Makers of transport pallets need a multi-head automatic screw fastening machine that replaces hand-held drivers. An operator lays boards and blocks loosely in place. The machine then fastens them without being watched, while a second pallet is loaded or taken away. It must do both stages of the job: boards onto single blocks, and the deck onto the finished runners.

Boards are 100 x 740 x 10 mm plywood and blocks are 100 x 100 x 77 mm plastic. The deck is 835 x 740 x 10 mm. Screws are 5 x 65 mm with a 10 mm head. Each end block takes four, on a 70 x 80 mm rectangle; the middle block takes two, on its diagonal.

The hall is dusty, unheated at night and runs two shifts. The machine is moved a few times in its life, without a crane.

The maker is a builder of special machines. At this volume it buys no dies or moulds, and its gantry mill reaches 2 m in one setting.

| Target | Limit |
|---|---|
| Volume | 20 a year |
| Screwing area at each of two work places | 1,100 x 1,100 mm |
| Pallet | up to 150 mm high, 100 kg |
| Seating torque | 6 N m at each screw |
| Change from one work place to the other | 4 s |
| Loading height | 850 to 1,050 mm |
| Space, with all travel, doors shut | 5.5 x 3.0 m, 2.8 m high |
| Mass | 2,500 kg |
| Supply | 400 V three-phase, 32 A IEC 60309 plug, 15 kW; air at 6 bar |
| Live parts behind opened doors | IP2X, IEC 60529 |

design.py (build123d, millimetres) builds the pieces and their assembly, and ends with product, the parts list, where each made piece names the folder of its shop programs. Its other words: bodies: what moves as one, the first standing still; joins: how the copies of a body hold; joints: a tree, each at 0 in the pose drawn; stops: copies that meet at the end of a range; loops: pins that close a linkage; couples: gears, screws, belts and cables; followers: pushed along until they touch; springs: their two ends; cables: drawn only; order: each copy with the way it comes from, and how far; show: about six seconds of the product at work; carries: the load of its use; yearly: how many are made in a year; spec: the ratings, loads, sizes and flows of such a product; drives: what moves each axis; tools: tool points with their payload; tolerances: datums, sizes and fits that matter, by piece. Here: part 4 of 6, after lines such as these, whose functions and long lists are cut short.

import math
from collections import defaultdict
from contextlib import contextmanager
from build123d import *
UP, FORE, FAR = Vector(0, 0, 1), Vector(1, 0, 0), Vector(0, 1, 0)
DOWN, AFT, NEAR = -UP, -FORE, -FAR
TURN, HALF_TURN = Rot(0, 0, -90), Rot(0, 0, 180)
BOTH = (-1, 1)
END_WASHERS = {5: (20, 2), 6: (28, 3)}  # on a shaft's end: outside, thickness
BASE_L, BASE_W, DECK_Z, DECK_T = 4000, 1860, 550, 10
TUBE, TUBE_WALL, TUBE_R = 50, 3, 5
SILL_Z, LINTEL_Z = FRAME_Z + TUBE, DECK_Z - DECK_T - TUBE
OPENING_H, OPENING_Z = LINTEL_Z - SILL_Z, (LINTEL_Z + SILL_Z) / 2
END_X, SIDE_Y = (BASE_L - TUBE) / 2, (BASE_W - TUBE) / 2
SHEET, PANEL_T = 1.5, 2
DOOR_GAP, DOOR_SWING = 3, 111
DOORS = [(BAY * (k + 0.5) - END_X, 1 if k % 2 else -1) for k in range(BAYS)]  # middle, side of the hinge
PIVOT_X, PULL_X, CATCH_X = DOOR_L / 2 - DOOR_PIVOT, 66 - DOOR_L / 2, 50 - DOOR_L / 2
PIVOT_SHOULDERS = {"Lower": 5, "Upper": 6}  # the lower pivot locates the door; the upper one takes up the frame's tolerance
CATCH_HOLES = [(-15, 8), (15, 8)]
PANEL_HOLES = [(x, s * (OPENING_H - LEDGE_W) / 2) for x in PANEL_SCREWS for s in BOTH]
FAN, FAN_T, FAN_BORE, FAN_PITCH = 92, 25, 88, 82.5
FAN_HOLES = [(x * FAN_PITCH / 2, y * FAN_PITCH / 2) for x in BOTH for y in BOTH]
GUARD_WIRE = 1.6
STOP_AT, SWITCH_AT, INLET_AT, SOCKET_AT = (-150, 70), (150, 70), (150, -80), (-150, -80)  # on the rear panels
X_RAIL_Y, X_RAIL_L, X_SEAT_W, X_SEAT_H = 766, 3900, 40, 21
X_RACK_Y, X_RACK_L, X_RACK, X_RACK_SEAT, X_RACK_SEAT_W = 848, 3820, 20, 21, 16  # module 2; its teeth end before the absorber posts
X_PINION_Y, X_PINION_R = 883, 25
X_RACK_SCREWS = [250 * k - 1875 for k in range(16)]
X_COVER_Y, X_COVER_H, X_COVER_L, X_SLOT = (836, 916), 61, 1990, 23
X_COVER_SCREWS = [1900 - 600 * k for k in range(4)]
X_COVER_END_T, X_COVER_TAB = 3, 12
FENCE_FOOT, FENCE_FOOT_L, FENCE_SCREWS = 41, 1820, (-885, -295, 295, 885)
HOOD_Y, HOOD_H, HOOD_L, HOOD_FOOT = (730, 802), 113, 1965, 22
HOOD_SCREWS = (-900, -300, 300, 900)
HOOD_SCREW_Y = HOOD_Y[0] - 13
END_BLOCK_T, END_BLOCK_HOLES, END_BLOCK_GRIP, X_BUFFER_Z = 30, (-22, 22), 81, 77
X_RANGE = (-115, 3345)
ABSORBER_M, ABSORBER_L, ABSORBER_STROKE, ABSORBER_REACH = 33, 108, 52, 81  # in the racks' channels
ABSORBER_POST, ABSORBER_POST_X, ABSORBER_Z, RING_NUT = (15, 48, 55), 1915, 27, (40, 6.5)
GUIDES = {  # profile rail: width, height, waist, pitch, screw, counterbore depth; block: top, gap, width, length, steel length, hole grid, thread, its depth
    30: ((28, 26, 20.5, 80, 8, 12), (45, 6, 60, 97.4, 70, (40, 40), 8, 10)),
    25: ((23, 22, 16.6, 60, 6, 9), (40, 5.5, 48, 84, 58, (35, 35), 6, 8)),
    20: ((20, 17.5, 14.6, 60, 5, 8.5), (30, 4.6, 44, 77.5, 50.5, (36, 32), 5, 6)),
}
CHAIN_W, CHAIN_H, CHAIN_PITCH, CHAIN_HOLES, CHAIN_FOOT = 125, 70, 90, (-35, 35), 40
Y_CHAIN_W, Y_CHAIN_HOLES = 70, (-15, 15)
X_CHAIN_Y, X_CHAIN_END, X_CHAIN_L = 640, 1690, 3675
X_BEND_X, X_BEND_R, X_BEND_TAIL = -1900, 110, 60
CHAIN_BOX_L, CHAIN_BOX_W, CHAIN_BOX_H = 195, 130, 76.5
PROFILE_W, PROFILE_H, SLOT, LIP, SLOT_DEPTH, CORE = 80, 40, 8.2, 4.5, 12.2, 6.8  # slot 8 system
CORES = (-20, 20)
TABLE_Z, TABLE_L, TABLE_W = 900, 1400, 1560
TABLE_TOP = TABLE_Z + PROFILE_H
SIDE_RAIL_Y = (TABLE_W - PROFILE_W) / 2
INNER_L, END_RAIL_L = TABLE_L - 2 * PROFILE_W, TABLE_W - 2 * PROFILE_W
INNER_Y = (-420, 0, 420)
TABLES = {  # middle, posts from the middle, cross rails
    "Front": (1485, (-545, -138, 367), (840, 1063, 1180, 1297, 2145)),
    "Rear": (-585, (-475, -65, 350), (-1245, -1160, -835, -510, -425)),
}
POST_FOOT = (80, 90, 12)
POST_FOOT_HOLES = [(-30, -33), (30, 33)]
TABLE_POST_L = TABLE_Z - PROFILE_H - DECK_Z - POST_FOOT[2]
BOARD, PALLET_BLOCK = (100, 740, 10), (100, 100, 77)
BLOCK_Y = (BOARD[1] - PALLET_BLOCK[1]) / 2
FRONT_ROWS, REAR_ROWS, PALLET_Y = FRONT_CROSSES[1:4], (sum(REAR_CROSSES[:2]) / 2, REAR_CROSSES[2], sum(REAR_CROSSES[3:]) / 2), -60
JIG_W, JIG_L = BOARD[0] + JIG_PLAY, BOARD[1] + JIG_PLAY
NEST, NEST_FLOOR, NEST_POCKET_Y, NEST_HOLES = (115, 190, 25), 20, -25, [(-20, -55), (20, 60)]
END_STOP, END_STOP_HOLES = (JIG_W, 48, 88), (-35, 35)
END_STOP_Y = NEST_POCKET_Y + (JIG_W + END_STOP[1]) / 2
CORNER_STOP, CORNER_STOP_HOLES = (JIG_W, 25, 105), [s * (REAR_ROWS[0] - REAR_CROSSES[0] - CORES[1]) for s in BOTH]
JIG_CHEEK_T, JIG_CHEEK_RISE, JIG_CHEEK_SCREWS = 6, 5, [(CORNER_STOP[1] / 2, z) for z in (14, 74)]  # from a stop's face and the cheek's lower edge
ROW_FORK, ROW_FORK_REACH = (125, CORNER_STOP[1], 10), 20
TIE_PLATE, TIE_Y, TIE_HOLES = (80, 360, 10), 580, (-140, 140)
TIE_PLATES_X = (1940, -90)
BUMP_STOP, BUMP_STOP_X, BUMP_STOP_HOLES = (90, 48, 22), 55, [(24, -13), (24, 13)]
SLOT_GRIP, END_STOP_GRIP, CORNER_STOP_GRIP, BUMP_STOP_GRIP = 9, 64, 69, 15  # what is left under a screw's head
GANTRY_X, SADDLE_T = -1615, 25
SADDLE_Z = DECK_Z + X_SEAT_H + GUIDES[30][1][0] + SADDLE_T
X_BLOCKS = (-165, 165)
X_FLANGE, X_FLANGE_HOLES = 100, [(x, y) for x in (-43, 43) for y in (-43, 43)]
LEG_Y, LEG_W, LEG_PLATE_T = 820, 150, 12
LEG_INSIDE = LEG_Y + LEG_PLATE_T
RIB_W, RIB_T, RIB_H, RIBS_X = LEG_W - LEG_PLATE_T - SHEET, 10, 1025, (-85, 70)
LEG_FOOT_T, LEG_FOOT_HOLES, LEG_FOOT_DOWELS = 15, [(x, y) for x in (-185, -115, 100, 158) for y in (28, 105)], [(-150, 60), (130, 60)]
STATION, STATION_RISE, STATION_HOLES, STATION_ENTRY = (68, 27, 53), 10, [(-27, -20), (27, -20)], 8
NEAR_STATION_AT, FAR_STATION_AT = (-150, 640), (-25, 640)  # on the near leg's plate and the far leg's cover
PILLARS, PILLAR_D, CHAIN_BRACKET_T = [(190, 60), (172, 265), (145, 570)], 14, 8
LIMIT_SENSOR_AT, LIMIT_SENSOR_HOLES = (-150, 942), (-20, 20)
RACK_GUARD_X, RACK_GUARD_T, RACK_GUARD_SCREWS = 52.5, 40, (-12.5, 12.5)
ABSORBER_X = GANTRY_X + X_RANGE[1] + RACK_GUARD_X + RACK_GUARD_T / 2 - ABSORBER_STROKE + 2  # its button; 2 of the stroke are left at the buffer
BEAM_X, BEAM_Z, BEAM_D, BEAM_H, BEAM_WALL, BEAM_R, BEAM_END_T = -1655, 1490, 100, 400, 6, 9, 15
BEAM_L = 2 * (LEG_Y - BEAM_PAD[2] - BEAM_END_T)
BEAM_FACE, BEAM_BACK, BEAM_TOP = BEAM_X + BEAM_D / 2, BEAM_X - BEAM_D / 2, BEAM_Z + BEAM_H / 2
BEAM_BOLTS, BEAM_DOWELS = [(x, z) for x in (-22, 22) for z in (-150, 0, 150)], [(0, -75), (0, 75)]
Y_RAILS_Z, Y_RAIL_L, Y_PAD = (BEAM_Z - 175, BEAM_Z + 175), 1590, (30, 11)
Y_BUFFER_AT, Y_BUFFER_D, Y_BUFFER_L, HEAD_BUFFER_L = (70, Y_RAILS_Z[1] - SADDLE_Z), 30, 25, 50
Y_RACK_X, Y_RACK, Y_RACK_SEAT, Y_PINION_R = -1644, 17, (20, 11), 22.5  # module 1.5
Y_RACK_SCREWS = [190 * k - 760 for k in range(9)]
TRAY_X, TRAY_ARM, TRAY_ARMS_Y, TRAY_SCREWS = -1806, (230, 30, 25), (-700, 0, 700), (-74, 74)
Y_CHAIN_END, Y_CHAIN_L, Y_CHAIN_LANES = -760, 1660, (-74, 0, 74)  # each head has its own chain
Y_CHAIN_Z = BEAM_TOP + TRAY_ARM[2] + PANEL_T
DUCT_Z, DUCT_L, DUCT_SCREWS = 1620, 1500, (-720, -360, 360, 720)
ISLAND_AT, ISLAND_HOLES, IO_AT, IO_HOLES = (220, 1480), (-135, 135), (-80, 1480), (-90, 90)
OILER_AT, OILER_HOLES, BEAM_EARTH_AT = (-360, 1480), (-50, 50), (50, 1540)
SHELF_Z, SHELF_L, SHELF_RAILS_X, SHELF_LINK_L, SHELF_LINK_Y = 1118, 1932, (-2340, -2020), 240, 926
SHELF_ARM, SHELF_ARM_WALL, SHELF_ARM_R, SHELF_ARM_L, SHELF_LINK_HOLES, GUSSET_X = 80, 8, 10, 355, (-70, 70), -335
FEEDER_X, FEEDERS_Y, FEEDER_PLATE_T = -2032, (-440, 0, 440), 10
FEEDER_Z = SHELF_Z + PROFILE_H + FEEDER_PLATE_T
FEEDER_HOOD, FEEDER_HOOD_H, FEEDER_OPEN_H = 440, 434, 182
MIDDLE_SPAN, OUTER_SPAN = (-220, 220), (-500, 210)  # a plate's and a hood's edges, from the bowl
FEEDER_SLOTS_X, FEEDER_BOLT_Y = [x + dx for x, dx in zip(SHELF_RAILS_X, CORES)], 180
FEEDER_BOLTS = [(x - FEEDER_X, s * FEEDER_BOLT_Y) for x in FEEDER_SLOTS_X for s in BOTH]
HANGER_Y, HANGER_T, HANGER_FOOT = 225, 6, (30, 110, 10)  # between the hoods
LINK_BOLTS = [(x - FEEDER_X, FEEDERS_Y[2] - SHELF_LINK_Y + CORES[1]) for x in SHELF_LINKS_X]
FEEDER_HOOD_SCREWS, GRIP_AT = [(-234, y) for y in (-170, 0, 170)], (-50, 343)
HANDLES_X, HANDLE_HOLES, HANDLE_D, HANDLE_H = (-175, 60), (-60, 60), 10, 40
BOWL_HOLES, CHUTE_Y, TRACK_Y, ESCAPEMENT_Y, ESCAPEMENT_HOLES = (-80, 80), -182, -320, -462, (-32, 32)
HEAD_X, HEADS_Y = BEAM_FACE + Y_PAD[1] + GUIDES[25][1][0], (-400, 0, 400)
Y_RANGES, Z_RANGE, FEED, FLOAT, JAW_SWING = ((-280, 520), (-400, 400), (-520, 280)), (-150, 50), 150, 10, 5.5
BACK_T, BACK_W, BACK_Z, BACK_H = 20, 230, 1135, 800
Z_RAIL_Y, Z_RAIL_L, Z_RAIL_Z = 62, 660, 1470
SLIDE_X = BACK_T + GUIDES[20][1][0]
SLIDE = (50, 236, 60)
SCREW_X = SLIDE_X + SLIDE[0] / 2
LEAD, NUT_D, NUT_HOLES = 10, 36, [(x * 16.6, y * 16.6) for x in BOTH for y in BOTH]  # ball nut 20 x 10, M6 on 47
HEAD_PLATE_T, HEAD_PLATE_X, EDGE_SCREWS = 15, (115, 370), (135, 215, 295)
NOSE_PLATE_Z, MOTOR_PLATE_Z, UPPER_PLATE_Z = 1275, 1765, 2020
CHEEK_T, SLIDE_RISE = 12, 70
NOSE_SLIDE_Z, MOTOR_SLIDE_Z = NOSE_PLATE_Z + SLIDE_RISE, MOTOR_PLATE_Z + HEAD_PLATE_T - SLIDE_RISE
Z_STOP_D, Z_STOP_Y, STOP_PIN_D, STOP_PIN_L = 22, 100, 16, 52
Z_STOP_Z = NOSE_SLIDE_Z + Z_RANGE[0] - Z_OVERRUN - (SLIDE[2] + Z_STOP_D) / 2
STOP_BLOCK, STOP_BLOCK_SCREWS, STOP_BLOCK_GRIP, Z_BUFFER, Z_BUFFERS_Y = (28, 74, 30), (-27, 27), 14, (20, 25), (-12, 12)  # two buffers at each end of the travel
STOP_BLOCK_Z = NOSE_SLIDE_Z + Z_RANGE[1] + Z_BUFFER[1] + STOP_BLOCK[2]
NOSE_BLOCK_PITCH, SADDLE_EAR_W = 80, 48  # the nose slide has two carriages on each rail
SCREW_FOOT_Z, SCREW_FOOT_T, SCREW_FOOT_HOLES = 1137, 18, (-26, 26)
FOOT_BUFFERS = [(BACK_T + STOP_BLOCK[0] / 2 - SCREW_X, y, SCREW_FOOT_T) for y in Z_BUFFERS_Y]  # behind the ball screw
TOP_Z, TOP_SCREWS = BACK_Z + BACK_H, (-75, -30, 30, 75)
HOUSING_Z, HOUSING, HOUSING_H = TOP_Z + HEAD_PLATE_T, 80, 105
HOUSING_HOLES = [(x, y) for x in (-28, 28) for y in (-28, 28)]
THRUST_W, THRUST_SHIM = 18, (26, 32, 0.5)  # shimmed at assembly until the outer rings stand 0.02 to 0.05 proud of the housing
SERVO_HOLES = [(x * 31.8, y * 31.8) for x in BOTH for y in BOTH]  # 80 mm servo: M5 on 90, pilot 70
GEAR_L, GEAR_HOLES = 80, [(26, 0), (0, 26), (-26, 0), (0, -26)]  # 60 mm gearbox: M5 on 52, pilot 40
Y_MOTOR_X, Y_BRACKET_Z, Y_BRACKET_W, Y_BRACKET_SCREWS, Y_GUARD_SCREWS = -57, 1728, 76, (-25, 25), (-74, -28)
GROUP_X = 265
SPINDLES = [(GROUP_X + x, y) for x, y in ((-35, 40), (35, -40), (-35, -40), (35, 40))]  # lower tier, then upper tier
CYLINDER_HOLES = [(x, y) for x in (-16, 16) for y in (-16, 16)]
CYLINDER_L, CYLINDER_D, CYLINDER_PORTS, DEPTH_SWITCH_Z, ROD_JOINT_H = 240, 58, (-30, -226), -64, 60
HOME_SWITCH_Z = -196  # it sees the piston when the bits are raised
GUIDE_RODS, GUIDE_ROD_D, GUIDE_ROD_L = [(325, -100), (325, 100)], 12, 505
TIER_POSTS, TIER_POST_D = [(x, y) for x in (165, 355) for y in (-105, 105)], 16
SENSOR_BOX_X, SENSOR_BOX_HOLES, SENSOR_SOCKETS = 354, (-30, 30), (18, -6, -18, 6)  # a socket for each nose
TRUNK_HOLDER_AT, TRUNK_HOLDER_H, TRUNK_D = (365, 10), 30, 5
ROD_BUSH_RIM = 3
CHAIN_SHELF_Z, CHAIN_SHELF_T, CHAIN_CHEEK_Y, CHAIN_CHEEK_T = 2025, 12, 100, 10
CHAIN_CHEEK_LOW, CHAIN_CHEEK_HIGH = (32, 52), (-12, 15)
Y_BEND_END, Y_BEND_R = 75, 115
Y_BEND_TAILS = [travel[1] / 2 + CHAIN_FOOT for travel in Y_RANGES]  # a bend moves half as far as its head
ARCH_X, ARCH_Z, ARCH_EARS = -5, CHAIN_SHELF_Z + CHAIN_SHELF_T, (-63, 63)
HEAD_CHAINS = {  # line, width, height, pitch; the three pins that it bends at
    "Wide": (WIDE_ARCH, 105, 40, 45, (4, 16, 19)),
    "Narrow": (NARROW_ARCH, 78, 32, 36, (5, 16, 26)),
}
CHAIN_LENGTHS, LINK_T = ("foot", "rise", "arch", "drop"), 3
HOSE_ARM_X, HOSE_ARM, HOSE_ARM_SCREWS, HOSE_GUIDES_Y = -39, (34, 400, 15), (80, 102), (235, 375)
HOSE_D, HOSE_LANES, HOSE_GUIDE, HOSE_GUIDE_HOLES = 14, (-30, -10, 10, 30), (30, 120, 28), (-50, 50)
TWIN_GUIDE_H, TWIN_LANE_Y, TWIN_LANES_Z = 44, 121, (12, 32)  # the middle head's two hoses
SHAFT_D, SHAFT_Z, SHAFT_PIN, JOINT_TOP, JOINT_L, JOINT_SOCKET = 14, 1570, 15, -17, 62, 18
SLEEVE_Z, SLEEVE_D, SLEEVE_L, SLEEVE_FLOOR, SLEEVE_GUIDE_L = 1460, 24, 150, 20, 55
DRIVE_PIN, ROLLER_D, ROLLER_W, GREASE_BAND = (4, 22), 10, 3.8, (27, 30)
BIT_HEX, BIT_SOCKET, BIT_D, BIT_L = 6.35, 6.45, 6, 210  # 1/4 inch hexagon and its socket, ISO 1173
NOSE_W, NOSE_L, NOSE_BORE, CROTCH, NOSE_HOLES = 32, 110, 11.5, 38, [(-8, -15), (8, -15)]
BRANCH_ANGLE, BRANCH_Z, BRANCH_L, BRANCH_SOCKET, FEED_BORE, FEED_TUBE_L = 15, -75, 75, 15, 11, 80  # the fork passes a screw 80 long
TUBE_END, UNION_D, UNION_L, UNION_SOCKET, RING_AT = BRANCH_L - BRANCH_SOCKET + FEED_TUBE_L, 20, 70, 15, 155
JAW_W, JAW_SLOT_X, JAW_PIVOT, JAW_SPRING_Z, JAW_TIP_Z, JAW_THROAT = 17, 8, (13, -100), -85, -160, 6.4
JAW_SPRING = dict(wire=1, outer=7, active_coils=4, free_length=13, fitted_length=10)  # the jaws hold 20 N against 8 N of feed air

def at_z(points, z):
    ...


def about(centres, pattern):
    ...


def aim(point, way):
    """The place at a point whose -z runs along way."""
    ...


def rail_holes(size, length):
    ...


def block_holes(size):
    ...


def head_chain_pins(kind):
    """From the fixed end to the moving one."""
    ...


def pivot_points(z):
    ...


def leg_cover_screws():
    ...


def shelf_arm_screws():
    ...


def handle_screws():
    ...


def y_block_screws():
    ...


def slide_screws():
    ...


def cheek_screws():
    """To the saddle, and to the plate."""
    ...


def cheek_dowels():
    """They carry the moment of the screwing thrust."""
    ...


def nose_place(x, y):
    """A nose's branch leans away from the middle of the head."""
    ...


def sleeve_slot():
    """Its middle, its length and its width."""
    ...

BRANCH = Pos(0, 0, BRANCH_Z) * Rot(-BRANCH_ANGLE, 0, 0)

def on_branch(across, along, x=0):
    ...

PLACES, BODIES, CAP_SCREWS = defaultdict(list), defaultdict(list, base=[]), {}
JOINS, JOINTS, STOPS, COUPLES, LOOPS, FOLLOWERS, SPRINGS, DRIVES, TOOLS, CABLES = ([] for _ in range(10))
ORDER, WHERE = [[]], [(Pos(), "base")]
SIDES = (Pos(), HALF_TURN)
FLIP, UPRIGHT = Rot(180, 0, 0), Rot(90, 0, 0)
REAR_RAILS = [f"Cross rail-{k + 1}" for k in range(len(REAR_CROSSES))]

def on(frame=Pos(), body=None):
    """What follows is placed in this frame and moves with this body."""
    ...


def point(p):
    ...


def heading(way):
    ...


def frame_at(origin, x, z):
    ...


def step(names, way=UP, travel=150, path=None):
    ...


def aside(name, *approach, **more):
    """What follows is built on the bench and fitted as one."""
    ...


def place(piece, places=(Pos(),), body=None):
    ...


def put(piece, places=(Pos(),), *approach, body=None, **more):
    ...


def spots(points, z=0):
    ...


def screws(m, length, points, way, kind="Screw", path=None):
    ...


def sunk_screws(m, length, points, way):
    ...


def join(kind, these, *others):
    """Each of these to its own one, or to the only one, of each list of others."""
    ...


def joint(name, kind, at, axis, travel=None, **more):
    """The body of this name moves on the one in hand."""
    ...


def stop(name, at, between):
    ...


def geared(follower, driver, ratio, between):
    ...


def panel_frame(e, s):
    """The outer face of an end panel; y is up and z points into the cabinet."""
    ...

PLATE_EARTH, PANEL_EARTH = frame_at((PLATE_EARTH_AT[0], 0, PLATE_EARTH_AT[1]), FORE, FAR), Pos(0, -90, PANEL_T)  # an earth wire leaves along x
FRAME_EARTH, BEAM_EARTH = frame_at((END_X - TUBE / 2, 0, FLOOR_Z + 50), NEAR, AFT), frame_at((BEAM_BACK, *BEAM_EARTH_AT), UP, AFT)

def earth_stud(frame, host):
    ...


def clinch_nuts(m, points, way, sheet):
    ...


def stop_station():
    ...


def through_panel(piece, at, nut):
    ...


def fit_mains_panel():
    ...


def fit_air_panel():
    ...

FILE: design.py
def build_panels():
    for s, fit_rear_panel in zip(BOTH, (fit_mains_panel, fit_air_panel)):
        with on(panel_frame(1, s)):
            with aside("fan panel", DOWN):
                earth_stud(PANEL_EARTH, put("Fan panel"))
                step(place("Fan frame", [Pos(0, 0, PANEL_T)]) + place("Fan rotor", [Pos(0, 0, PANEL_T)]))
                put("Fan guard", [Pos()], DOWN)
                screws(4, 35, at_z(FAN_HOLES, -GUARD_WIRE), UP, "Button screw")
                put("Nut M4", spots(FAN_HOLES, PANEL_T + FAN_T))
            screws(5, 10, at_z(PANEL_HOLES, 0), UP, "Button screw")
        with on(panel_frame(-1, s)):
            with aside("rear panel", DOWN):
                fit_rear_panel()
                join("clamp", through_panel("Stop button", STOP_AT, 22), put("Stop contacts", [Pos(*STOP_AT) * FLIP]))
            screws(5, 10, at_z(PANEL_HOLES, 0), UP, "Button screw")


def build_doors(posts):
    for turn, side_posts in zip(SIDES, posts):
        with on(turn * Pos(0, -SIDE_Y)):
            seats = [(x + s * CATCH_X, 0) for x, s in DOORS]
            catches = put("Door catch", spots(seats, SILL_Z), NEAR)
            screws(3, 8, at_z(about(seats, CATCH_HOLES), SILL_Z + 3), DOWN)
            put("Door washer", [Pos(p) for p in pivot_points(SILL_Z)], NEAR)
            for k, (x, s) in enumerate(DOORS):
                name = f"door {len(PLACES['Door']) + 1}"
                with on(frame_at((x, -TUBE / 2, OPENING_Z), FORE * s, FAR), name), aside("door", DOWN):
                    door = put("Door")
                    join("snap", put("Door pull", [Pos(PULL_X, 0)], DOWN), door)
                joint(name, "hinge", pivot_points(OPENING_Z)[k], UP * s, (0, DOOR_SWING), holds_by=[catches[k], *door])
                stop(name, 0, [*door, catches[k]])
                stop(name, DOOR_SWING, [*door, side_posts[k + (s > 0)]])
            for end, z, way in (("Lower", SILL_Z, DOWN), ("Upper", LINTEL_Z, UP)):
                for e in BOTH:
                    seats = [aim(p, way) for p in pivot_points(z - way.Z * PIVOT_SHOULDERS[end]) if e * p[0] > 0]
                    put(f"{end} pivot", seats, path=[way * -50, FAR * 150, FORE * e * (BASE_L / 2 + 100)])


def guide_rail(piece, size, length, grip_screw):
    """A rail along x on z = 0, with its screws."""
    _, height, _, _, m, sink = GUIDES[size][0]
    put(piece)
    screws(m, grip_screw, [(x, 0, height - sink) for x in rail_holes(size, length)], DOWN)


def build_x_guides():
    racks, buffers = [], {}
    for s, turn in zip(BOTH, SIDES[::-1]):
        with on(Pos(0, s * X_RAIL_Y, DECK_Z)):
            with on(Pos(0, 0, X_SEAT_H)):
                guide_rail("X rail", 30, X_RAIL_L, 30)
                put("X block", [Pos(GANTRY_X + x, 0) for x in X_BLOCKS], AFT, 700, body="X")
            for e in BOTH:
                with on(frame_at((e * (HOOD_L + END_BLOCK_T / 2), 0, 0), AFT * e, UP)):
                    put("End block")
                    screws(8, 90, [(0, y, END_BLOCK_GRIP) for y in END_BLOCK_HOLES], DOWN)
                    buffers[e] = put("X buffer", [aim((END_BLOCK_T / 2, 0, X_BUFFER_Z), AFT)], FORE, 40)
        with on(turn * Pos(0, X_RACK_Y, DECK_Z + X_RACK_SEAT)):
            racks += put("X rack")
            screws(6, 25, [(x, 0, X_RACK - 7) for x in X_RACK_SCREWS], DOWN)
            put("Standoff M5x18", [Pos(e * x, 0, X_RACK) for x in X_COVER_SCREWS for e in BOTH])
    with on(Pos(X_CHAIN_END, X_CHAIN_Y, DECK_Z)):
        put("X chain", [HALF_TURN])
        screws(6, 16, [(-15, y, 6) for y in CHAIN_HOLES], DOWN)
        pillars = [(CHAIN_BOX_L - 30, y) for y in CHAIN_HOLES]
        put("Standoff M5x75", spots(pillars))
        put("Chain box", [Pos(0, 0, CHAIN_BOX_H) * FLIP])
        screws(5, 10, at_z(pillars, CHAIN_BOX_H), DOWN, "Button screw")
    return racks, buffers


def strips(length, *sides, wide=False):
    """Slot covers on the profile that lies in the frame in hand."""
    names = []
    for s in sides:
        names += put(f"Strip {length}", [frame_at((0, s * PROFILE_W / 2, 0), FORE, FAR * s)], FAR * s, 30)
        if wide:
            names += put(f"Strip {length}", [frame_at((0, y, s * PROFILE_H / 2), FORE, UP * s) for y in CORES], UP * s, 30)
    return names


def caps(rail, length):
    for e in BOTH:
        join("press", put("End cap", [frame_at((e * length / 2, 0, 0), FORE * e, UP)], FORE * e, 30), rail)


def core_screws(butts):
    screws(8, 20, [(x + dx, PROFILE_W / 2 - LIP, 0) for x in butts for dx in CORES], FAR, path=[NEAR * 120])


def slot_nuts(points, z, way):
    put("Slot nut", [frame_at((x, y, z - LIP), way, UP) for x, y in points], way, 2000)


def build_table(name, tie_x, jig_bolts):
    middle, posts, crosses = TABLES[name]
    level, outward = TABLE_Z - PROFILE_H / 2, FORE if middle > 0 else AFT
    stands = [(middle + x, y) for x in posts for y in INNER_Y]
    for stand in spots(stands, DECK_Z):
        upright = frame_at((0, 0, POST_FOOT[2] + TABLE_POST_L / 2), UP, AFT)
        with on(stand), aside("post"):
            put("Post foot")
            post = put("Table post", [upright])
            screws(8, 30, [(0, y, 0.2) for y in CORES], UP, "Sunk screw")
        with on(stand * upright):
            join("snap", strips(TABLE_POST_L, *BOTH, wide=True), post)
    screws(8, 20, at_z(about(stands, POST_FOOT_HOLES), DECK_Z + POST_FOOT[2]), DOWN)
    for y in INNER_Y:
        with on(Pos(middle, y, level)):
            rail = put(f"{name} inner rail")
            screws(8, 20, [(x, dy, LIP - PROFILE_H / 2) for x in posts for dy in CORES], DOWN)
            join("snap", strips(INNER_L, *[s for s in BOTH if s * y > 0]), rail)
    ends = [e * (TABLE_L - PROFILE_W) / 2 for e in BOTH]
    for e, x in zip(BOTH, ends):
        if e > 0:
            slot_nuts([(tie_x, s * (TIE_Y + TIE_HOLES[0])) for s in BOTH], TABLE_Z, FORE)
        with on(frame_at((middle + x, 0, level), FAR * e, UP)):
            rail = put("End rail")
            core_screws(INNER_Y)
            join("snap", strips(END_RAIL_L, -1), rail)
    bolts = [(x, s * (SIDE_RAIL_Y + CORES[0])) for x in crosses for s in BOTH]
    for s in BOTH:
        with on(frame_at((middle, s * SIDE_RAIL_Y, level), AFT * s, UP)):
            with aside("side rail"):
                rail = put("Side rail")
                slot_nuts([(s * (middle - x), CORES[1]) for x in (*crosses, tie_x)], PROFILE_H / 2, outward)
                caps(rail, TABLE_L)
            core_screws(ends)
            join("snap", strips(TABLE_L, -1) + strips(INNER_L, 1), rail)
        with on(Pos(tie_x, s * TIE_Y, TABLE_Z)):
            put("Tie plate")
            screws(8, 20, [(0, y, TIE_PLATE[2]) for y in TIE_HOLES], DOWN)
            if s < 0:
                put("Bump stop", [Pos(BUMP_STOP_X, 0, TIE_PLATE[2])])
                screws(6, 25, at_z(BUMP_STOP_HOLES, TIE_PLATE[2] + BUMP_STOP_GRIP), DOWN)
    for x in crosses:
        with on(frame_at((x, 0, level + PROFILE_H), FAR, UP)), aside("cross rail"):
            rail = put("Cross rail")
            nuts = [(v, x - u) for u, v in jig_bolts if abs(x - u) == CORES[1]]
            if nuts:
                slot_nuts(nuts, PROFILE_H / 2, FORE)
            join("snap", strips(TABLE_W, *BOTH), rail)
            caps(rail, TABLE_W)
    screws(8, 16, at_z(bolts, TABLE_Z + LIP), DOWN)


def pallet_rows(rows, z, seats):
    """Three blocks and a board in each row."""
    blocks = put("Pallet block", [Pos(x, PALLET_Y + k * BLOCK_Y, z) for k in (-1, 0, 1) for x in rows])
    boards = put("Pallet board", [Pos(x, PALLET_Y, z + PALLET_BLOCK[2]) for x in rows])
    join("rests", blocks, seats)
    join("rests", boards * 3, blocks)
    return boards


def jig_stop(piece, size, cheeks, rise):
    with aside("jig stop"):
        put(piece)
        for s, cheek in zip(BOTH, cheeks):
            with on(Pos(s * (JIG_W + JIG_CHEEK_T) / 2, -size[1] / 2, rise)):
                put(cheek, [Pos()], FORE * s, 30)
                sunk_screws(4, 16, [(s * JIG_CHEEK_T / 2, y, z) for y, z in JIG_CHEEK_SCREWS], AFT * s)


def build_tables():
    """The front jig screws a runner to three blocks; the rear one takes three such runners, turned over, and the deck on its boards."""
    def row_end(x, s, beyond=0):
        return Pos(x, PALLET_Y) * SIDES[s < 0] * Pos(0, JIG_L / 2 + beyond)

    def bolts(places, pattern):
        return [tuple(round(v, 2) for v in (p * Pos(*hole)).position)[:2] for p in places for hole in pattern]

    nests = [Pos(x, PALLET_Y + k * BLOCK_Y) * SIDES[k < 0] * Pos(0, -NEST_POCKET_Y) for k in (-1, 0, 1) for x in FRONT_ROWS]
    corners = {(e, s): row_end(x, s, CORNER_STOP[1] / 2) for e, x in zip(BOTH, REAR_ROWS[::2]) for s in BOTH}
    forks = [row_end(REAR_ROWS[1], s) for s in BOTH]
    nest_bolts, corner_bolts = bolts(nests, NEST_HOLES), bolts(corners.values(), [(x, 0) for x in CORNER_STOP_HOLES])
    fork_bolts = bolts(forks, [(x, ROW_FORK[1] / 2) for x in CORES])
    build_table("Rear", TIE_PLATES_X[1], corner_bolts + fork_bolts)
    build_table("Front", TIE_PLATES_X[0], nest_bolts)
    with on(Pos(0, 0, TABLE_TOP)):
        plates = put("Nest plate", nests)
        screws(8, 20, at_z(nest_bolts, SLOT_GRIP), DOWN)
        for nest in nests[:3] + nests[6:]:
            with on(nest * Pos(0, END_STOP_Y, NEST[2])):
                jig_stop("End stop", END_STOP, ["Stop cheek"] * 2, 0)
                screws(8, 80, [(x, 0, END_STOP_GRIP) for x in END_STOP_HOLES], DOWN)
        for (e, s), corner in corners.items():
            with on(corner):
                jig_stop("Corner stop", CORNER_STOP, ["Stop cheek", "Corner cheek"][::e * s], JIG_CHEEK_RISE)
        screws(8, 80, at_z(corner_bolts, CORNER_STOP_GRIP), DOWN)
        put("Row fork", forks)
        screws(8, 20, at_z(fork_bolts, ROW_FORK[2]), DOWN)
    return plates


def load_pallets(nests):
    with on(Pos(0, 0, TABLE_TOP)):
        pallet_rows(FRONT_ROWS, NEST_FLOOR, nests)
        runners = put("Pallet board", [Pos(x, PALLET_Y) for x in REAR_ROWS])
        join("rests", [runners[k] for k in (0, 0, 1, 2, 2)], REAR_RAILS)
        boards = pallet_rows(REAR_ROWS, BOARD[2], runners)
        deck = put("Pallet deck", [Pos(REAR_ROWS[1], PALLET_Y, 2 * BOARD[2] + PALLET_BLOCK[2])])
        join("rests", deck * 3, boards)


def pinion(axis, bore, face, m):
    """On the shaft in the frame in hand, with its set screw on the key and a screw and washer in the shaft's end."""
    name, washer = put(f"{axis} pinion", [Pos()], DOWN, 40), END_WASHERS[m][1]
    screws(5, 5, [(bore / 2 + 7, 0, face + 5)], AFT, "Set screw")
    put(f"End washer M{m}", [Pos(0, 0, -washer)], DOWN, 30)
    screws(m, 16, [(0, 0, -washer)], UP)
    return name


def shock_absorber(striker):
    name = f"absorber {len(PLACES['Absorber rod']) + 1}"
    unit = place("Absorber rod", body=name) + place("Absorber body")
    step(unit, UP, 300)
    put("Absorber lock nut", [Pos(0, 0, ABSORBER_POST_X + ABSORBER_POST[0] - ABSORBER_X)])
    joint(name, "slide", (0, 0, 0), UP, (0, ABSORBER_STROKE))
    for end in (0, ABSORBER_STROKE):
        stop(name, end, unit)
    FOLLOWERS.append({"joint": name, "between": [unit[0], striker], "toward": -1})


def build_leg(s, side, rack):
    """s is -1 on the near side and 1 on the far one."""
    out, turn = FAR * s, Pos() if s > 0 else HALF_TURN
    with on(Pos(GANTRY_X, 0, SADDLE_Z), "X"):
        with aside("saddle"):
            saddle = put(f"{side} saddle", [Pos(0, s * X_PINION_Y)])
            with on(Pos(LIMIT_SENSOR_AT[0], s * LIMIT_SENSOR_AT[1], -SADDLE_T)):
                put("Limit sensor", [Pos()], DOWN)
                screws(4, 8, [(x, 0, -3) for x in LIMIT_SENSOR_HOLES], UP)
            seats = [(e * RACK_GUARD_X, s * X_PINION_Y) for e in BOTH]
            guards = put("Rack guard", [p * turn for p in spots(seats, DECK_Z - SADDLE_Z)], DOWN)
            screws(8, 30, at_z(about(seats, [(x, 0) for x in RACK_GUARD_SCREWS]), -9), DOWN)
        screws(8, 25, at_z(about([(x, s * X_RAIL_Y) for x in X_BLOCKS], block_holes(30)), -9), DOWN)
    with on(turn * Pos(0, 0, DECK_Z)):
        put("Rail hood", [Pos(e * HOOD_L / 2, X_RAIL_Y) for e in BOTH], path=[UP * 125])
        screws(5, 10, [(e * HOOD_L / 2 + x, HOOD_SCREW_Y, PANEL_T) for e in BOTH for x in HOOD_SCREWS], DOWN, "Button screw")
    with on(Pos(GANTRY_X, 0, SADDLE_Z), "X"):
        bend = Pos(X_BEND_X - GANTRY_X, X_CHAIN_Y, DECK_Z - SADDLE_Z)
        bracket = bend * Pos(X_BEND_TAIL - CHAIN_FOOT / 2, 0, CHAIN_H + 2 * X_BEND_R)
        with aside("leg"):
            plate = put("Leg plate", [Pos(0, s * (LEG_Y + LEG_PLATE_T / 2) + LEG_PLATE_T / 2) * UPRIGHT])
            with on(Pos(0, s * LEG_INSIDE)):
                foot = put("Leg foot", [frame_at((0, 0, LEG_FOOT_T / 2), FORE, UP * s)], out)
                ribs = put("Leg rib", [Pos(x, 0, LEG_FOOT_T) * turn for x in RIBS_X], out)
                pillars = put("Cover pillar", [aim((x, 0, z), -out) for x, z in PILLARS], out)
                gusset = put("Arm gusset", [Pos(GUSSET_X, 0, SHELF_Z - SHELF_ARM - SADDLE_Z) * turn], out)
            arm = put("Shelf arm", [Pos(BEAM_BACK - GANTRY_X - SHELF_ARM_L / 2, s * SHELF_LINK_Y, SHELF_Z - SHELF_ARM / 2 - SADDLE_Z)], out)
            pad = put("Beam pad", [frame_at((BEAM_X - GANTRY_X, s * LEG_Y, BEAM_Z - SADDLE_Z), FORE, -out)], -out)
            join("weld", foot + ribs + pillars + gusset + pad + (put("Chain bracket", [bracket]) if s > 0 else []), plate)
            join("weld", ribs, foot)
            join("weld", arm, ribs[:1], gusset)
        screws(10, 35, [(x, s * (LEG_INSIDE + y), LEG_FOOT_T) for x, y in LEG_FOOT_HOLES], DOWN)
        join("press", put("Dowel 8x32", [aim((x, s * (LEG_INSIDE + y), LEG_FOOT_T), UP) for x, y in LEG_FOOT_DOWELS], UP, 50), saddle)  # reamed once the gantry runs square
        if s > 0:
            put("X chain bend", [bend * HALF_TURN], AFT, 400)
            screws(6, 16, [(bracket * Pos(0, y, CHAIN_BRACKET_T)).position for y in CHAIN_HOLES], DOWN)
        name = f"{side.lower()} pinion"
        with on(Pos(0, s * X_PINION_Y)):
            with aside("X drive", path=[UP * 110, out * 200]):
                motor, output = place("X motor", [Pos(0, 0, 110) * Rot(0, 0, 90)]), place("X output", body=name)
                step(place("X gearbox") + motor + output)
                with on(Pos(0, 0, -68), name):
                    wheel = pinion("X", 20, 18, 6)
            screws(6, 20, at_z(X_FLANGE_HOLES, 10), DOWN)
            joint(name, "hinge", (0, 0, 0), UP)
            geared(name, "X", -s * math.degrees(1 / X_PINION_R), [*wheel, rack])
    for e, guard in zip(BOTH, guards):
        with on(Pos(e * X_COVER_L / 2, s * X_PINION_Y, DECK_Z)):
            put("Rack fence", [turn], path=[FORE * 700] * (e < 0) + [UP * 150])
            screws(5, 10, [(x, 0, PANEL_T) for x in FENCE_SCREWS], DOWN, "Button screw", path=[UP * 120])
        with on(frame_at((e * ABSORBER_X, s * X_PINION_Y, DECK_Z + ABSORBER_Z), UP, FORE * e)):
            shock_absorber(guard)
    with on(turn * Pos(0, X_RACK_Y, DECK_Z)):
        for e, hand in zip(BOTH, ("Left", "Right")):
            put(f"{hand} rack cover", [Pos()], FORE * e, X_COVER_L + 100)
            screws(5, 10, [(e * x, 0, X_COVER_H) for x in X_COVER_SCREWS], DOWN, "Button screw")
            put("Cover end", [Pos(e * (X_COVER_L + X_COVER_END_T / 2) - X_COVER_END_T / 2, 0)], FORE * e)
            screws(5, 10, [(e * (X_COVER_L + X_COVER_END_T), 0, X_RACK_SEAT / 2 + 2)], AFT * e, "Button screw")
    return saddle, motor + output


Y_GUIDES = [frame_at((BEAM_FACE + Y_PAD[1], 0, z), FAR, FORE) for z in Y_RAILS_Z]


def build_beam():
    with aside("beam", UP, 500):
        beam = put("Beam", [Pos(BEAM_X, 0, BEAM_Z)])
        ends = put("Beam end", [Pos(BEAM_X, s * (BEAM_L + BEAM_END_T) / 2 + BEAM_END_T / 2, BEAM_Z) * UPRIGHT for s in BOTH], UP, 500)
        pads = put("Rail pad", [guide * Pos(0, 0, -Y_PAD[1]) for guide in Y_GUIDES], FORE) + put("Rack pad", [Pos(Y_RACK_X, 0, BEAM_TOP)])
        join("weld", ends + pads + put("Tray arm", [Pos(TRAY_X, y, BEAM_TOP + TRAY_ARM[2] / 2) for y in TRAY_ARMS_Y]), beam)
        earth_stud(BEAM_EARTH, beam)
        for s in BOTH:
            hanger = put("Shelf hanger", [Pos(BEAM_BACK, s * HANGER_Y) * UPRIGHT], AFT)
            join("weld", beam + put("Hanger foot", [Pos(x, s * FEEDERS_Y[2] / 2, FEEDER_Z) for x in FEEDER_SLOTS_X], DOWN), hanger)
        for guide in Y_GUIDES:
            with on(guide):
                guide_rail("Y rail", 25, Y_RAIL_L, 20)
                for k, y in enumerate(HEADS_Y):
                    put("Y block", [Pos(y + s * Z_RAIL_Y, 0) for s in BOTH], FORE, Y_RAIL_L, body=f"Y{k + 1}")
    buffers = []
    for s, end in zip(BOTH, ends):
        with on(Pos(BEAM_X, s * LEG_INSIDE, BEAM_Z)):
            join("press", put("Dowel 8x32", [aim((x, 0, z), FAR * s) for x, z in BEAM_DOWELS], FAR * s), [end])
            screws(10, 35, [(x, 0, z) for x, z in BEAM_BOLTS], NEAR * s)
        buffers += put("Y buffer", [aim((GANTRY_X + Y_BUFFER_AT[0], s * LEG_Y, SADDLE_Z + Y_BUFFER_AT[1]), FAR * s)], NEAR * s, 40)
    with on(Pos(Y_RACK_X, 0, BEAM_TOP + Y_RACK_SEAT[1])):
        rack = put("Y rack")
        screws(5, 20, [(0, y, Y_RACK - 6) for y in Y_RACK_SCREWS], DOWN)
    with on(Pos(TRAY_X, 0, Y_CHAIN_Z)):
        put("Chain tray", [Pos(0, 0, -PANEL_T)])
        screws(4, 8, [(x, y, 0) for x in TRAY_SCREWS for y in TRAY_ARMS_Y], DOWN, "Button screw")
        put("Y chain", [frame_at((x, Y_CHAIN_END, 0), FAR, UP) for x in Y_CHAIN_LANES])
        anchors = [(x + dx, Y_CHAIN_END + 15) for x in Y_CHAIN_LANES for dx in Y_CHAIN_HOLES]
        screws(6, 16, at_z(anchors, 6), DOWN)
        put("Nut M6", [p * FLIP for p in spots(anchors, -PANEL_T)], DOWN, 30)
    with on(Pos(BEAM_BACK, 0)):
        put("Loom duct", [Pos(0, 0, DUCT_Z)], path=[AFT * 8, FAR * 1800])
        screws(5, 10, [(-PANEL_T, y, DUCT_Z - 18) for y in DUCT_SCREWS], FORE, "Button screw")
        for piece, (y, z), spacing in (("Valve island", ISLAND_AT, ISLAND_HOLES), ("IO box", IO_AT, IO_HOLES), ("Oiler", OILER_AT, OILER_HOLES)):
            put(piece, [frame_at((0, y, z), FAR, UP)], path=[AFT * 10, FAR * 200, AFT * 300] if y > 0 else [AFT * 300])
            screws(5, 12, [(-4, y + dy, z) for dy in spacing], FORE)
    return rack, buffers


def feeder_frame(y):
    """On a bowl's axis; its screws leave along -y: toward its own side of the machine, or backward from the middle one."""
    return Pos(FEEDER_X, y, FEEDER_Z) * (HALF_TURN if y > 0 else Pos() if y else TURN)


def escapement_frame(y):
    return feeder_frame(y) * Pos(0, ESCAPEMENT_Y if y else CHUTE_Y)


def build_feeder(y):
    kind, span, hand = ("Outer", OUTER_SPAN, -y / abs(y)) if y else ("Middle", MIDDLE_SPAN, 1)
    over = [UP * 205, AFT * 800]
    with on(Pos(FEEDER_X, y, FEEDER_Z)):
        put(f"{kind} feeder plate", [frame_at(DOWN * FEEDER_PLATE_T / 2, FORE, UP * hand)], AFT, 700)
        screws(8, 30, [(u, hand * v, HANGER_FOOT[2]) for u, v in FEEDER_BOLTS if v > 0 or not y], DOWN)
        if y:
            screws(8, 20, [(u, hand * v, 0) for u, v in FEEDER_BOLTS + LINK_BOLTS if v < 0], DOWN)
    for piece, frame in [("Escapement" if y else "Twin escapement", escapement_frame(y))] + [("Feed track", feeder_frame(y) * Pos(0, TRACK_Y))] * bool(y):
        put(piece, [frame], path=over)
        screws(6, 16, [(frame * Pos(x, 0, 8)).position for x in ESCAPEMENT_HOLES], DOWN)
    step(place("Bowl drive", [Pos(FEEDER_X, y, FEEDER_Z)]) + place("Bowl", [feeder_frame(y)]), path=over)
    screws(8, 20, [(FEEDER_X + x, y, FEEDER_Z - FEEDER_PLATE_T) for x in BOWL_HOLES], UP, path=[DOWN * 120])
    with on(Pos(FEEDER_X, y + hand * sum(span) / 2, FEEDER_Z)):
        with aside("feeder hood", path=[AFT * 10, UP * 25, AFT * 800]):
            hood, half = put(f"{kind} feeder hood"), (span[1] - span[0]) / 2
            for s in BOTH:
                side = put("Feeder side" if s * y > 0 else "Inner side", [Pos(0, s * (half - PANEL_T / 2))], FAR * s)
                join("weld", side, hood)
                if s * y > 0:
                    join("snap", put("Hood grip", [frame_at((GRIP_AT[0], s * half, GRIP_AT[1]), FORE, NEAR * s)], FAR * s), side)
            put("Hood handle", [Pos(x, 0, FEEDER_HOOD_H) for x in HANDLES_X])
            screws(5, 10, handle_screws(), UP, "Button screw")
        screws(5, 10, at_z(FEEDER_HOOD_SCREWS, PANEL_T), DOWN, "Button screw")


def build_shelf():
    ends = [s * SHELF_LINK_Y for s in BOTH]
    for x, slot in list(zip(SHELF_RAILS_X, CORES))[::-1]:
        with on(frame_at((x, 0, SHELF_Z + PROFILE_H / 2), NEAR, UP)):
            butts = [frame_at((end, (PROFILE_W + SHELF_LINK_L) / 2, 0), FAR, UP) for end in ends]
            with aside("shelf rail", NEAR, 500):
                rail = put("Shelf rail")
                slot_nuts([(y + dy, slot) for y in FEEDERS_Y for _, dy in FEEDER_BOLTS[:2]], PROFILE_H / 2, FORE)
                caps(rail, SHELF_L)
                links = put("Shelf link", butts)
                core_screws(ends)
                slot_nuts([(s * (SHELF_LINK_Y - CORES[1]), (PROFILE_W + SHELF_LINK_L) / 2) for s in BOTH], PROFILE_H / 2, FAR)
            for s, butt, link in zip(BOTH, butts, links):
                with on(butt):
                    join("snap", strips(SHELF_LINK_L, -s), [link])
            join("snap", strips(SHELF_L - 2 * PROFILE_W, *BOTH), rail)
    screws(8, 16, [(x, y, SHELF_Z + LIP) for x in shelf_arm_screws() for y in ends], DOWN)
    for y in FEEDERS_Y:
        build_feeder(y)


def close_legs():
    for s, side in zip(BOTH, ("Near", "Far")):
        with on(Pos(GANTRY_X, s * (LEG_Y + LEG_W), SADDLE_Z)):
            with on(UPRIGHT), aside("leg cover", DOWN * s, 200):
                cover = put(f"{side} leg cover")
                if s > 0:
                    clinch_nuts(4, at_z(about([FAR_STATION_AT], STATION_HOLES), SHEET), DOWN, cover)
            screws(5, 10, [(x, 0, z) for x, z in leg_cover_screws()], NEAR * s, "Button screw")
    for s, (x, z), y in zip(BOTH, (NEAR_STATION_AT, FAR_STATION_AT), (LEG_INSIDE, LEG_Y + LEG_W)):
        with on(frame_at((GANTRY_X + x, s * y, SADDLE_Z + z), AFT * s, FAR * s)):
            stop_station()


def small_gearmotor(piece, body, socket, key=Pos()):
    """On the plate whose top is z = 0; socket: the way that the motor's plug faces."""
    motor, output = place(f"{piece} motor", [frame_at((0, 0, GEAR_L), socket.cross(UP), UP)]), place(f"{piece} output", [key], body)
    step(place(f"{piece} gearbox") + motor + output)
    return motor + output

def gearmotor_screws():
    screws(5, 25, at_z(GEAR_HOLES, -HEAD_PLATE_T), UP)


def build_slide(frame, saddle, plate, plate_z):
    """A saddle, two cheeks and a plate between them: screwed up square, then reamed through cheek and saddle as one, and dowelled."""
    names = put(plate, [Pos(0, 0, plate_z)])
    with on(frame):
        for s in BOTH:
            put("Slide cheek", [Pos(0, s * (SLIDE[1] + CHEEK_T) / 2)], FAR * s)
            sunk_screws(5, 25, [(x, s * (SLIDE[1] / 2 + CHEEK_T), z) for x, z in cheek_screws()[1]], NEAR * s)
        saddle = put(saddle, [Pos(SCREW_X, 0, SLIDE_RISE)], AFT)
        for s in BOTH:
            sunk_screws(6, 25, [(x, s * (SLIDE[1] / 2 + CHEEK_T), z) for x, z in cheek_screws()[0]], NEAR * s)
            join("press", put("Dowel 8x24", [aim((x, s * (SLIDE[1] / 2 + CHEEK_T), z), FAR * s) for x, z in cheek_dowels()], FAR * s), saddle)
    return names


def stop_block():
    name = put("Stop block", [Pos()], FORE)
    screws(8, 30, [(STOP_BLOCK_GRIP, y, 0) for y in STOP_BLOCK_SCREWS], AFT)
    return name


def saddle_screws(z, *path):
    screws(5, 40, [(SLIDE_X + SLIDE[0] - 15, y, z + dz) for y, dz in slide_screws()], AFT, path=path)


def build_nose(plate):
    up_branch = on_branch(0, 1) - on_branch(0, 0)
    slide, jaws = WHERE[-1][1], {}
    with aside("nose", path=[up_branch * -130, DOWN * 250]):
        nose = put("Nose")
        for turn in SIDES:
            name = f"jaw {len(PLACES['Jaw']) + 1}"
            with on(turn):
                seat, pivot = Vector(JAW_SLOT_X, 0, JAW_SPRING_Z), (JAW_PIVOT[0], 0, JAW_PIVOT[1])
                spring = put("Jaw spring", [aim(seat, AFT)], FORE, 30)
                jaws[name] = put("Jaw", [Pos()], FORE, 30, body=name)[0]
                join("press", put("Jaw pin", [aim(pivot, NEAR)], NEAR, 40), nose)
                joint(name, "hinge", pivot, NEAR, (0, JAW_SWING))
                for end in (0, JAW_SWING):
                    stop(name, end, [jaws[name], *nose])
                SPRINGS.append({"copy": spring[0], "from": [slide, point(seat)], "to": [name, point(seat + FORE * JAW_SPRING["fitted_length"])]})
        tube = put("Feed tube", [BRANCH * Pos(0, 0, BRANCH_L - BRANCH_SOCKET)], up_branch, 40)
        screws(4, 6, [on_branch(0, BRANCH_L - 8, HOSE_D / 2 + 6)], AFT, "Set screw")
    screws(5, 25, at_z(NOSE_HOLES, HEAD_PLATE_T), DOWN)
    join("press", put("Bit bush", [Pos(0, 0, HEAD_PLATE_T)], UP, 40), plate)
    union = put("Hose union", [BRANCH * Pos(0, 0, TUBE_END - UNION_SOCKET)], up_branch, 30)
    join("press", union, tube)  # it is pushed on, and its collet grips the tube
    join("clamp", put("Ring sensor", [BRANCH * Pos(0, 0, RING_AT)], up_branch, 70), union)


def build_spindle(x, y, plate_z, shaft):
    n = len(PLACES["Bit"]) + 1
    name, sprung, top = f"spindle {n}", f"float {n}", plate_z + HEAD_PLATE_T
    with on(Pos(x, y)):
        with aside("spindle", UP, 900):
            with on(Pos(0, 0, top)):
                motor = small_gearmotor("Spindle", name, FAR * math.copysign(1, y))
            with on(body=name):
                coupling = put("Universal joint", [Pos(0, 0, top + JOINT_TOP)], DOWN)
                screws(5, 5, [(-SHAFT_D / 2 - 5, 0, top + JOINT_TOP - JOINT_SOCKET / 2)], FORE, "Set screw")
                rod = put(shaft, [Pos(0, 0, SHAFT_Z)], DOWN)
                join("press", put("Spring pin 4x24", [aim((0, 0, top + JOINT_TOP - JOINT_L + JOINT_SOCKET / 2), FAR)], FAR, 40), rod, coupling)
                spring = put("Bit spring", [Pos(0, 0, SLEEVE_Z + SLEEVE_FLOOR)], DOWN)
                sleeve = put("Bit sleeve", [Pos(0, 0, SLEEVE_Z)], DOWN, body=sprung)
                join("press", put("Drive pin", [aim((0, DRIVE_PIN[1] / 2, SHAFT_Z + SHAFT_PIN), FAR)], FAR, 40), rod)
                for s in BOTH:  # they roll in the sleeve's slots, so it floats under torque; the band keeps them and their grease in
                    roller = put("Drive roller", [aim((0, s * SHAFT_D / 2, SHAFT_Z + SHAFT_PIN), NEAR * s)], FAR * s, 20)
                join("press", put("Grease band", [Pos(0, 0, SLEEVE_Z + sleeve_slot()[0] - GREASE_BAND[1] / 2)], DOWN, body=sprung), sleeve)
                joint(sprung, "slide", (0, 0, SHAFT_Z), UP, (0, FLOAT))
                for end in (0, FLOAT):
                    stop(sprung, end, sleeve + roller)
                SPRINGS.append({"copy": spring[0], "from": [name, point((0, 0, SHAFT_Z))], "to": [sprung, point((0, 0, SLEEVE_Z + SLEEVE_FLOOR))]})
            with on(Pos(0, 0, SLEEVE_Z), sprung):
                bit = put("Bit", [Pos()], DOWN)  # to change it: let it drop, swing the shaft aside on its joint, and draw it up
                for s in BOTH:
                    screws(4, 6, [(0, s * (BIT_HEX / 2 + 5.98), SLEEVE_FLOOR / 2)], NEAR * s, "Set screw")
                TOOLS.append({"on": bit[0], "at": point((0, 0, -BIT_L)), "payload_kg": 0.02})  # one wood screw
        with on(Pos(0, 0, top)):
            gearmotor_screws()
            joint(name, "hinge", (0, 0, 0), DOWN)
    DRIVES.append({"joint": name, "by": motor, "rated": 6.9, "peak": 20, "speed": 6000, "brake": False})  # 1.91 N m through 4:1, less a tenth; screws run in at 1000 rpm and seat at 750 or less


def chain_bodies(n):
    return f"Y{n}", f"chain {n} rise", f"chain {n} arch", f"feed {n}"


def fit_head_chain(n, kind):
    """One chain from the carriage to the motor slide."""
    bodies, pins = chain_bodies(n), [(p.X, 0, p.Y) for p in head_chain_pins(kind)]
    hinges = [pins[k] for k in HEAD_CHAINS[kind][-1]]
    step([place(f"{kind} chain {length}", body=body)[0] for length, body in zip(CHAIN_LENGTHS, bodies)], UP, 450)
    for k in range(2):
        with on(body=bodies[k]):
            joint(bodies[k + 1], "hinge", hinges[k], FAR)
    LOOPS.append({"between": list(bodies[2:]), "at": point(hinges[2]), "axis": heading(FAR)})
    for k in (0, -1):
        with on(Pos(pins[k]), bodies[k]):
            screws(5, 12, [(0, y, 4) for y in ARCH_EARS], DOWN)


def build_head(n, rack):
    """n counts from the near side; the outer heads have a second tier of spindles."""
    carriage, lift, feed, screw, wheel = f"Y{n}", f"Z{n}", f"feed {n}", f"ball screw {n}", f"Y pinion {n}"
    t, outer = HEAD_PLATE_T, n - 2
    spindles = SPINDLES if outer else SPINDLES[:2]
    parked = {f"Y{k}": travel[k > n] for k, travel in enumerate(Y_RANGES, 1) if k != n}  # the heads share one beam
    joint(carriage, "slide", (0, 0, BEAM_Z), FAR, Y_RANGES[n - 1], after=parked)
    with on(body=carriage):
        with aside("carriage", FORE, 300):
            back = put("Back plate", [Pos(0, 0, BACK_Z)])
            with aside("Y drive", AFT):
                put("Y bracket", [Pos(0, 0, Y_BRACKET_Z)])
                with on(Pos(Y_MOTOR_X, 0, Y_BRACKET_Z + t)):
                    motor = small_gearmotor("Y", wheel, NEAR, Rot(0, 0, 135))
                    gearmotor_screws()
                    joint(wheel, "hinge", (0, 0, 0), UP)
                    with on(Pos(0, 0, -38) * Rot(0, 0, 135), wheel):
                        geared(wheel, carriage, math.degrees(1 / Y_PINION_R), pinion("Y", 14, 15, 5) + rack)
                for s in BOTH:
                    put("Pinion guard", [Pos(0, s * (Y_BRACKET_W + PANEL_T) / 2, Y_BRACKET_Z)], FAR * s)
                    screws(4, 8, [(x, s * (Y_BRACKET_W / 2 + PANEL_T), Y_BRACKET_Z + t / 2) for x in Y_GUARD_SCREWS], NEAR * s, "Button screw")
            screws(6, 25, [(BACK_T - 7, y, Y_BRACKET_Z + t / 2) for y in Y_BRACKET_SCREWS], AFT)
            foot = put("Screw foot", [Pos(SCREW_X, 0, SCREW_FOOT_Z)], FORE)
            screws(6, 30, [(0, y, SCREW_FOOT_Z + SCREW_FOOT_T / 2) for y in SCREW_FOOT_HOLES], FORE)
            low_stop = put("Z buffer", [Pos(SCREW_X, 0, SCREW_FOOT_Z) * aim(p, DOWN) for p in FOOT_BUFFERS], UP, 30)
            buffers = [put("Head buffer", [aim((BACK_T / 2, s * BACK_W / 2, TOP_Z - 60), NEAR * s)], FAR * s)[0] for s in BOTH if not outer]
        screws(6, 20, [(BACK_T - 7, y, BACK_Z + z) for y, z in y_block_screws()], AFT)
        DRIVES.append({"joint": carriage, "by": motor, "rated": 530, "peak": 1590, "speed": 600, "brake": False})  # 1.27 N m through 10:1 on the pinion's radius, less 6 %
        for s in BOTH:
            with on(frame_at((BACK_T, s * Z_RAIL_Y, Z_RAIL_Z), UP, FORE)):
                guide_rail("Z rail", 20, Z_RAIL_L, 20)
                for body, z in ((lift, NOSE_SLIDE_Z), (lift, NOSE_SLIDE_Z + NOSE_BLOCK_PITCH), (feed, MOTOR_SLIDE_Z)):
                    put("Z block", [Pos(z - Z_RAIL_Z, 0)], FORE, Z_RAIL_L, body=body)
        with on(Pos(BACK_T, 0, STOP_BLOCK_Z)):
            stop_block()
            top_stop = put("Z buffer", [aim((STOP_BLOCK[0] / 2, y, -STOP_BLOCK[2] / 2), UP) for y in Z_BUFFERS_Y], DOWN, 30)
        joint(lift, "slide", (SCREW_X, 0, NOSE_SLIDE_Z), UP, Z_RANGE, after={"X": X_RANGE[0], feed: 0})  # the whole stroke is free with the gantry off the pallet and the bits raised
        joint(screw, "hinge", (SCREW_X, 0, HOUSING_Z), UP)
        seat = [Pos(SCREW_X, 0, SCREW_FOOT_Z + SCREW_FOOT_T - 9)]
        rings = place("Foot bearing outer", seat), place("Foot bearing inner", seat, screw)
        step(rings[0] + rings[1])
        join("press", rings[0], foot)

    with on(body=lift):
        with aside("nose slide", FORE, 300):
            nose_plate = build_slide(Pos(0, 0, NOSE_PLATE_Z), "Nose saddle", "Nose plate", NOSE_PLATE_Z)
            with on(Pos(SLIDE_X, 0, NOSE_SLIDE_Z) * Rot(0, 180, 0)):
                striker = stop_block()
                for end, pair in zip(Z_RANGE, (low_stop, top_stop)):
                    stop(lift, end, striker + pair[:1])
            for x, y in spindles:
                with on(Pos(0, 0, NOSE_PLATE_Z) * nose_place(x, y)):
                    build_nose(nose_plate)
        saddle_screws(NOSE_SLIDE_Z)
        saddle_screws(NOSE_SLIDE_Z + NOSE_BLOCK_PITCH)
        shaft, nut = place("Ball screw", [Pos(SCREW_X, 0, HOUSING_Z)], screw), place("Ball nut", [Pos(SCREW_X, 0, NOSE_SLIDE_Z + SLIDE[2] / 2)])
        step(shaft + nut, UP, 900)
        join("press", rings[1], shaft)  # a push fit, in which the journal can creep as the screw warms
        geared(screw, lift, -360 / LEAD, shaft + nut)
        screws(6, 20, at_z(about([(SCREW_X, 0)], NUT_HOLES), NOSE_SLIDE_Z + SLIDE[2] / 2 + 10), DOWN)
        with on(Pos(0, 0, NOSE_PLATE_Z + t)):
            put("Sensor box", [Pos(SENSOR_BOX_X, 0)])
            screws(4, 25, [(SENSOR_BOX_X, y, 14) for y in SENSOR_BOX_HOLES], DOWN)
            put("Rod joint", [Pos(GROUP_X, 0)])
            put("Jam nut", [Pos(GROUP_X, 0, -t) * FLIP], DOWN, 200)
            rods = put("Guide rod", spots(GUIDE_RODS))
            screws(6, 25, at_z(GUIDE_RODS, -t), UP)
        collars = put("Depth collar", spots(GUIDE_RODS, MOTOR_PLATE_Z - ROD_BUSH_RIM - FEED), UP, 250)
        join("clamp", collars, rods)
        joint(feed, "slide", (GROUP_X, 0, MOTOR_PLATE_Z), DOWN, (0, FEED))

    with on(body=feed):
        with aside("motor slide", UP, 800):
            motor_plate = build_slide(Pos(0, 0, MOTOR_PLATE_Z + t) * FLIP, "Slide saddle", "Motor plate", MOTOR_PLATE_Z)
            bushes = put("Rod bush", [p * FLIP for p in spots(GUIDE_RODS, MOTOR_PLATE_Z)], DOWN)  # their flanges meet the depth collars
            join("press", bushes, motor_plate)
            with on(Pos(GROUP_X, 0, MOTOR_PLATE_Z)):
                cylinder = place("Piston rod", body=lift) + place("Feed cylinder")
                step(cylinder + place("Depth switch", [Pos(0, 0, DEPTH_SWITCH_Z)]) + place("Home switch", [Pos(0, 0, HOME_SWITCH_Z)]), DOWN)
                screws(8, 20, at_z(CYLINDER_HOLES, t - 8.5), DOWN)
                put("Air fitting", [aim((CYLINDER_D / 2, 0, z), AFT) for z in CYLINDER_PORTS], FORE)
            put("Trunk holder", [Pos(*TRUNK_HOLDER_AT, MOTOR_PLATE_Z)], DOWN, 30)
            for x, y in spindles[:2]:
                build_spindle(x, y, MOTOR_PLATE_Z, "Short shaft")
        saddle_screws(MOTOR_SLIDE_Z, FORE * 70, DOWN * 180, FAR * 1600)
        thrust = 990 * len(spindles) / len(SPINDLES)  # each head's regulator is set to 1.5 bar a spindle, so that every bit floats
        DRIVES.append({"joint": feed, "by": cylinder, "rated": thrust, "peak": thrust, "speed": 200, "brake": False})
        stop(feed, 0, cylinder)
        stop(feed, FEED, [bushes[0], collars[0]])

    with on(body=carriage):
        put("Top plate", [Pos(0, 0, TOP_Z)])
        screws(6, 20, [(BACK_T / 2, y, HOUSING_Z - 7) for y in TOP_SCREWS], DOWN)
        with on(Pos(SCREW_X, 0, HOUSING_Z)):
            for z in (0, 9):  # the lock nut draws the inner rings onto the shoulder; the housing clamps the outer rings onto the top plate through the shim
                step(place("Thrust bearing outer", [Pos(0, 0, z)]) + place("Thrust bearing inner", [Pos(0, 0, z)], screw))
            put("Thrust shim", [Pos(0, 0, THRUST_W)])
            put("Lock nut", [Pos(0, 0, THRUST_W)], body=screw)
            put("Screw housing")
            screws(6, 25, at_z(HOUSING_HOLES, -t), UP)
            coupling = put("Coupling", [Pos(0, 0, 35)], body=screw)
            with on(Pos(0, 0, HOUSING_H)):
                motor = place("Z motor") + place("Z rotor", body=screw)
                step(motor + place("Z brake"))
                screws(5, 20, at_z(SERVO_HOLES, 10), DOWN)
            join("clamp", coupling, shaft, motor[1:])
        DRIVES.append({"joint": lift, "by": motor, "rated": 1350, "peak": 4050, "speed": 400, "brake": True})
        put("Chain cheek", [Pos(0, s * CHAIN_CHEEK_Y, HOUSING_Z) for s in BOTH])
        screws(5, 25, [(x, s * CHAIN_CHEEK_Y, TOP_Z) for x in CHAIN_CHEEK_LOW for s in BOTH], UP)
        seats, path = [aim((BACK_T, s * Z_STOP_Y, Z_STOP_Z), AFT) for s in BOTH], [FORE * 730]
        pins, pads = put("Stop pin", seats, path=path), put("Stop cap", seats, path=path)
        join("press", pads, pins)
        put("Chain shelf", [Pos(0, 0, CHAIN_SHELF_Z)], UP, 300)
        screws(5, 20, [(x, s * CHAIN_CHEEK_Y, ARCH_Z) for x in CHAIN_CHEEK_HIGH for s in BOTH], DOWN)
        with on(Pos(TRAY_X + Y_CHAIN_LANES[n - 1] - HEAD_X, Y_BEND_END)):
            put(f"Y{n} chain bend", [frame_at((0, Y_BEND_TAILS[n - 1], Y_CHAIN_Z), FAR, UP)], path=[FAR * 60, UP * 800])
            screws(6, 20, [(x, CHAIN_FOOT / 2, ARCH_Z) for x in Y_CHAIN_HOLES], DOWN)
        if outer:
            with on(frame_at((HOSE_ARM_X, 0, ARCH_Z + HOSE_ARM[2]), FORE * outer, UP)):
                put("Hose arm", [Pos(0, 0, -HOSE_ARM[2])])
                screws(6, 25, [(0, y, 0) for y in HOSE_ARM_SCREWS], DOWN)
                put("Hose guide", [Pos(0, y) for y in HOSE_GUIDES_Y])
                screws(5, 30, [(0, y + dy, HOSE_GUIDE[2] - 7) for y in HOSE_GUIDES_Y for dy in HOSE_GUIDE_HOLES], DOWN)
        else:
            with on(Pos(HOSE_ARM_X, 0, ARCH_Z) * HALF_TURN):
                put("Twin guide")
                screws(6, 40, [(0, y, TWIN_GUIDE_H - 14) for y in HOSE_ARM_SCREWS], DOWN)

    if outer:
        with on(body=feed):
            put("Tier post", spots(TIER_POSTS, MOTOR_PLATE_Z + t), UP, 300)
            screws(6, 25, at_z(TIER_POSTS, MOTOR_PLATE_Z), UP)
            with aside("upper tier", UP, 900):
                put("Upper plate", [Pos(0, 0, UPPER_PLATE_Z)])
                for x, y in spindles[2:]:
                    build_spindle(x, y, UPPER_PLATE_Z, "Long shaft")
            screws(6, 25, at_z(TIER_POSTS, UPPER_PLATE_Z + t), DOWN)
    with on(Pos(ARCH_X, 0, ARCH_Z)):
        fit_head_chain(n, "Wide" if outer else "Narrow")
    return back[0], buffers
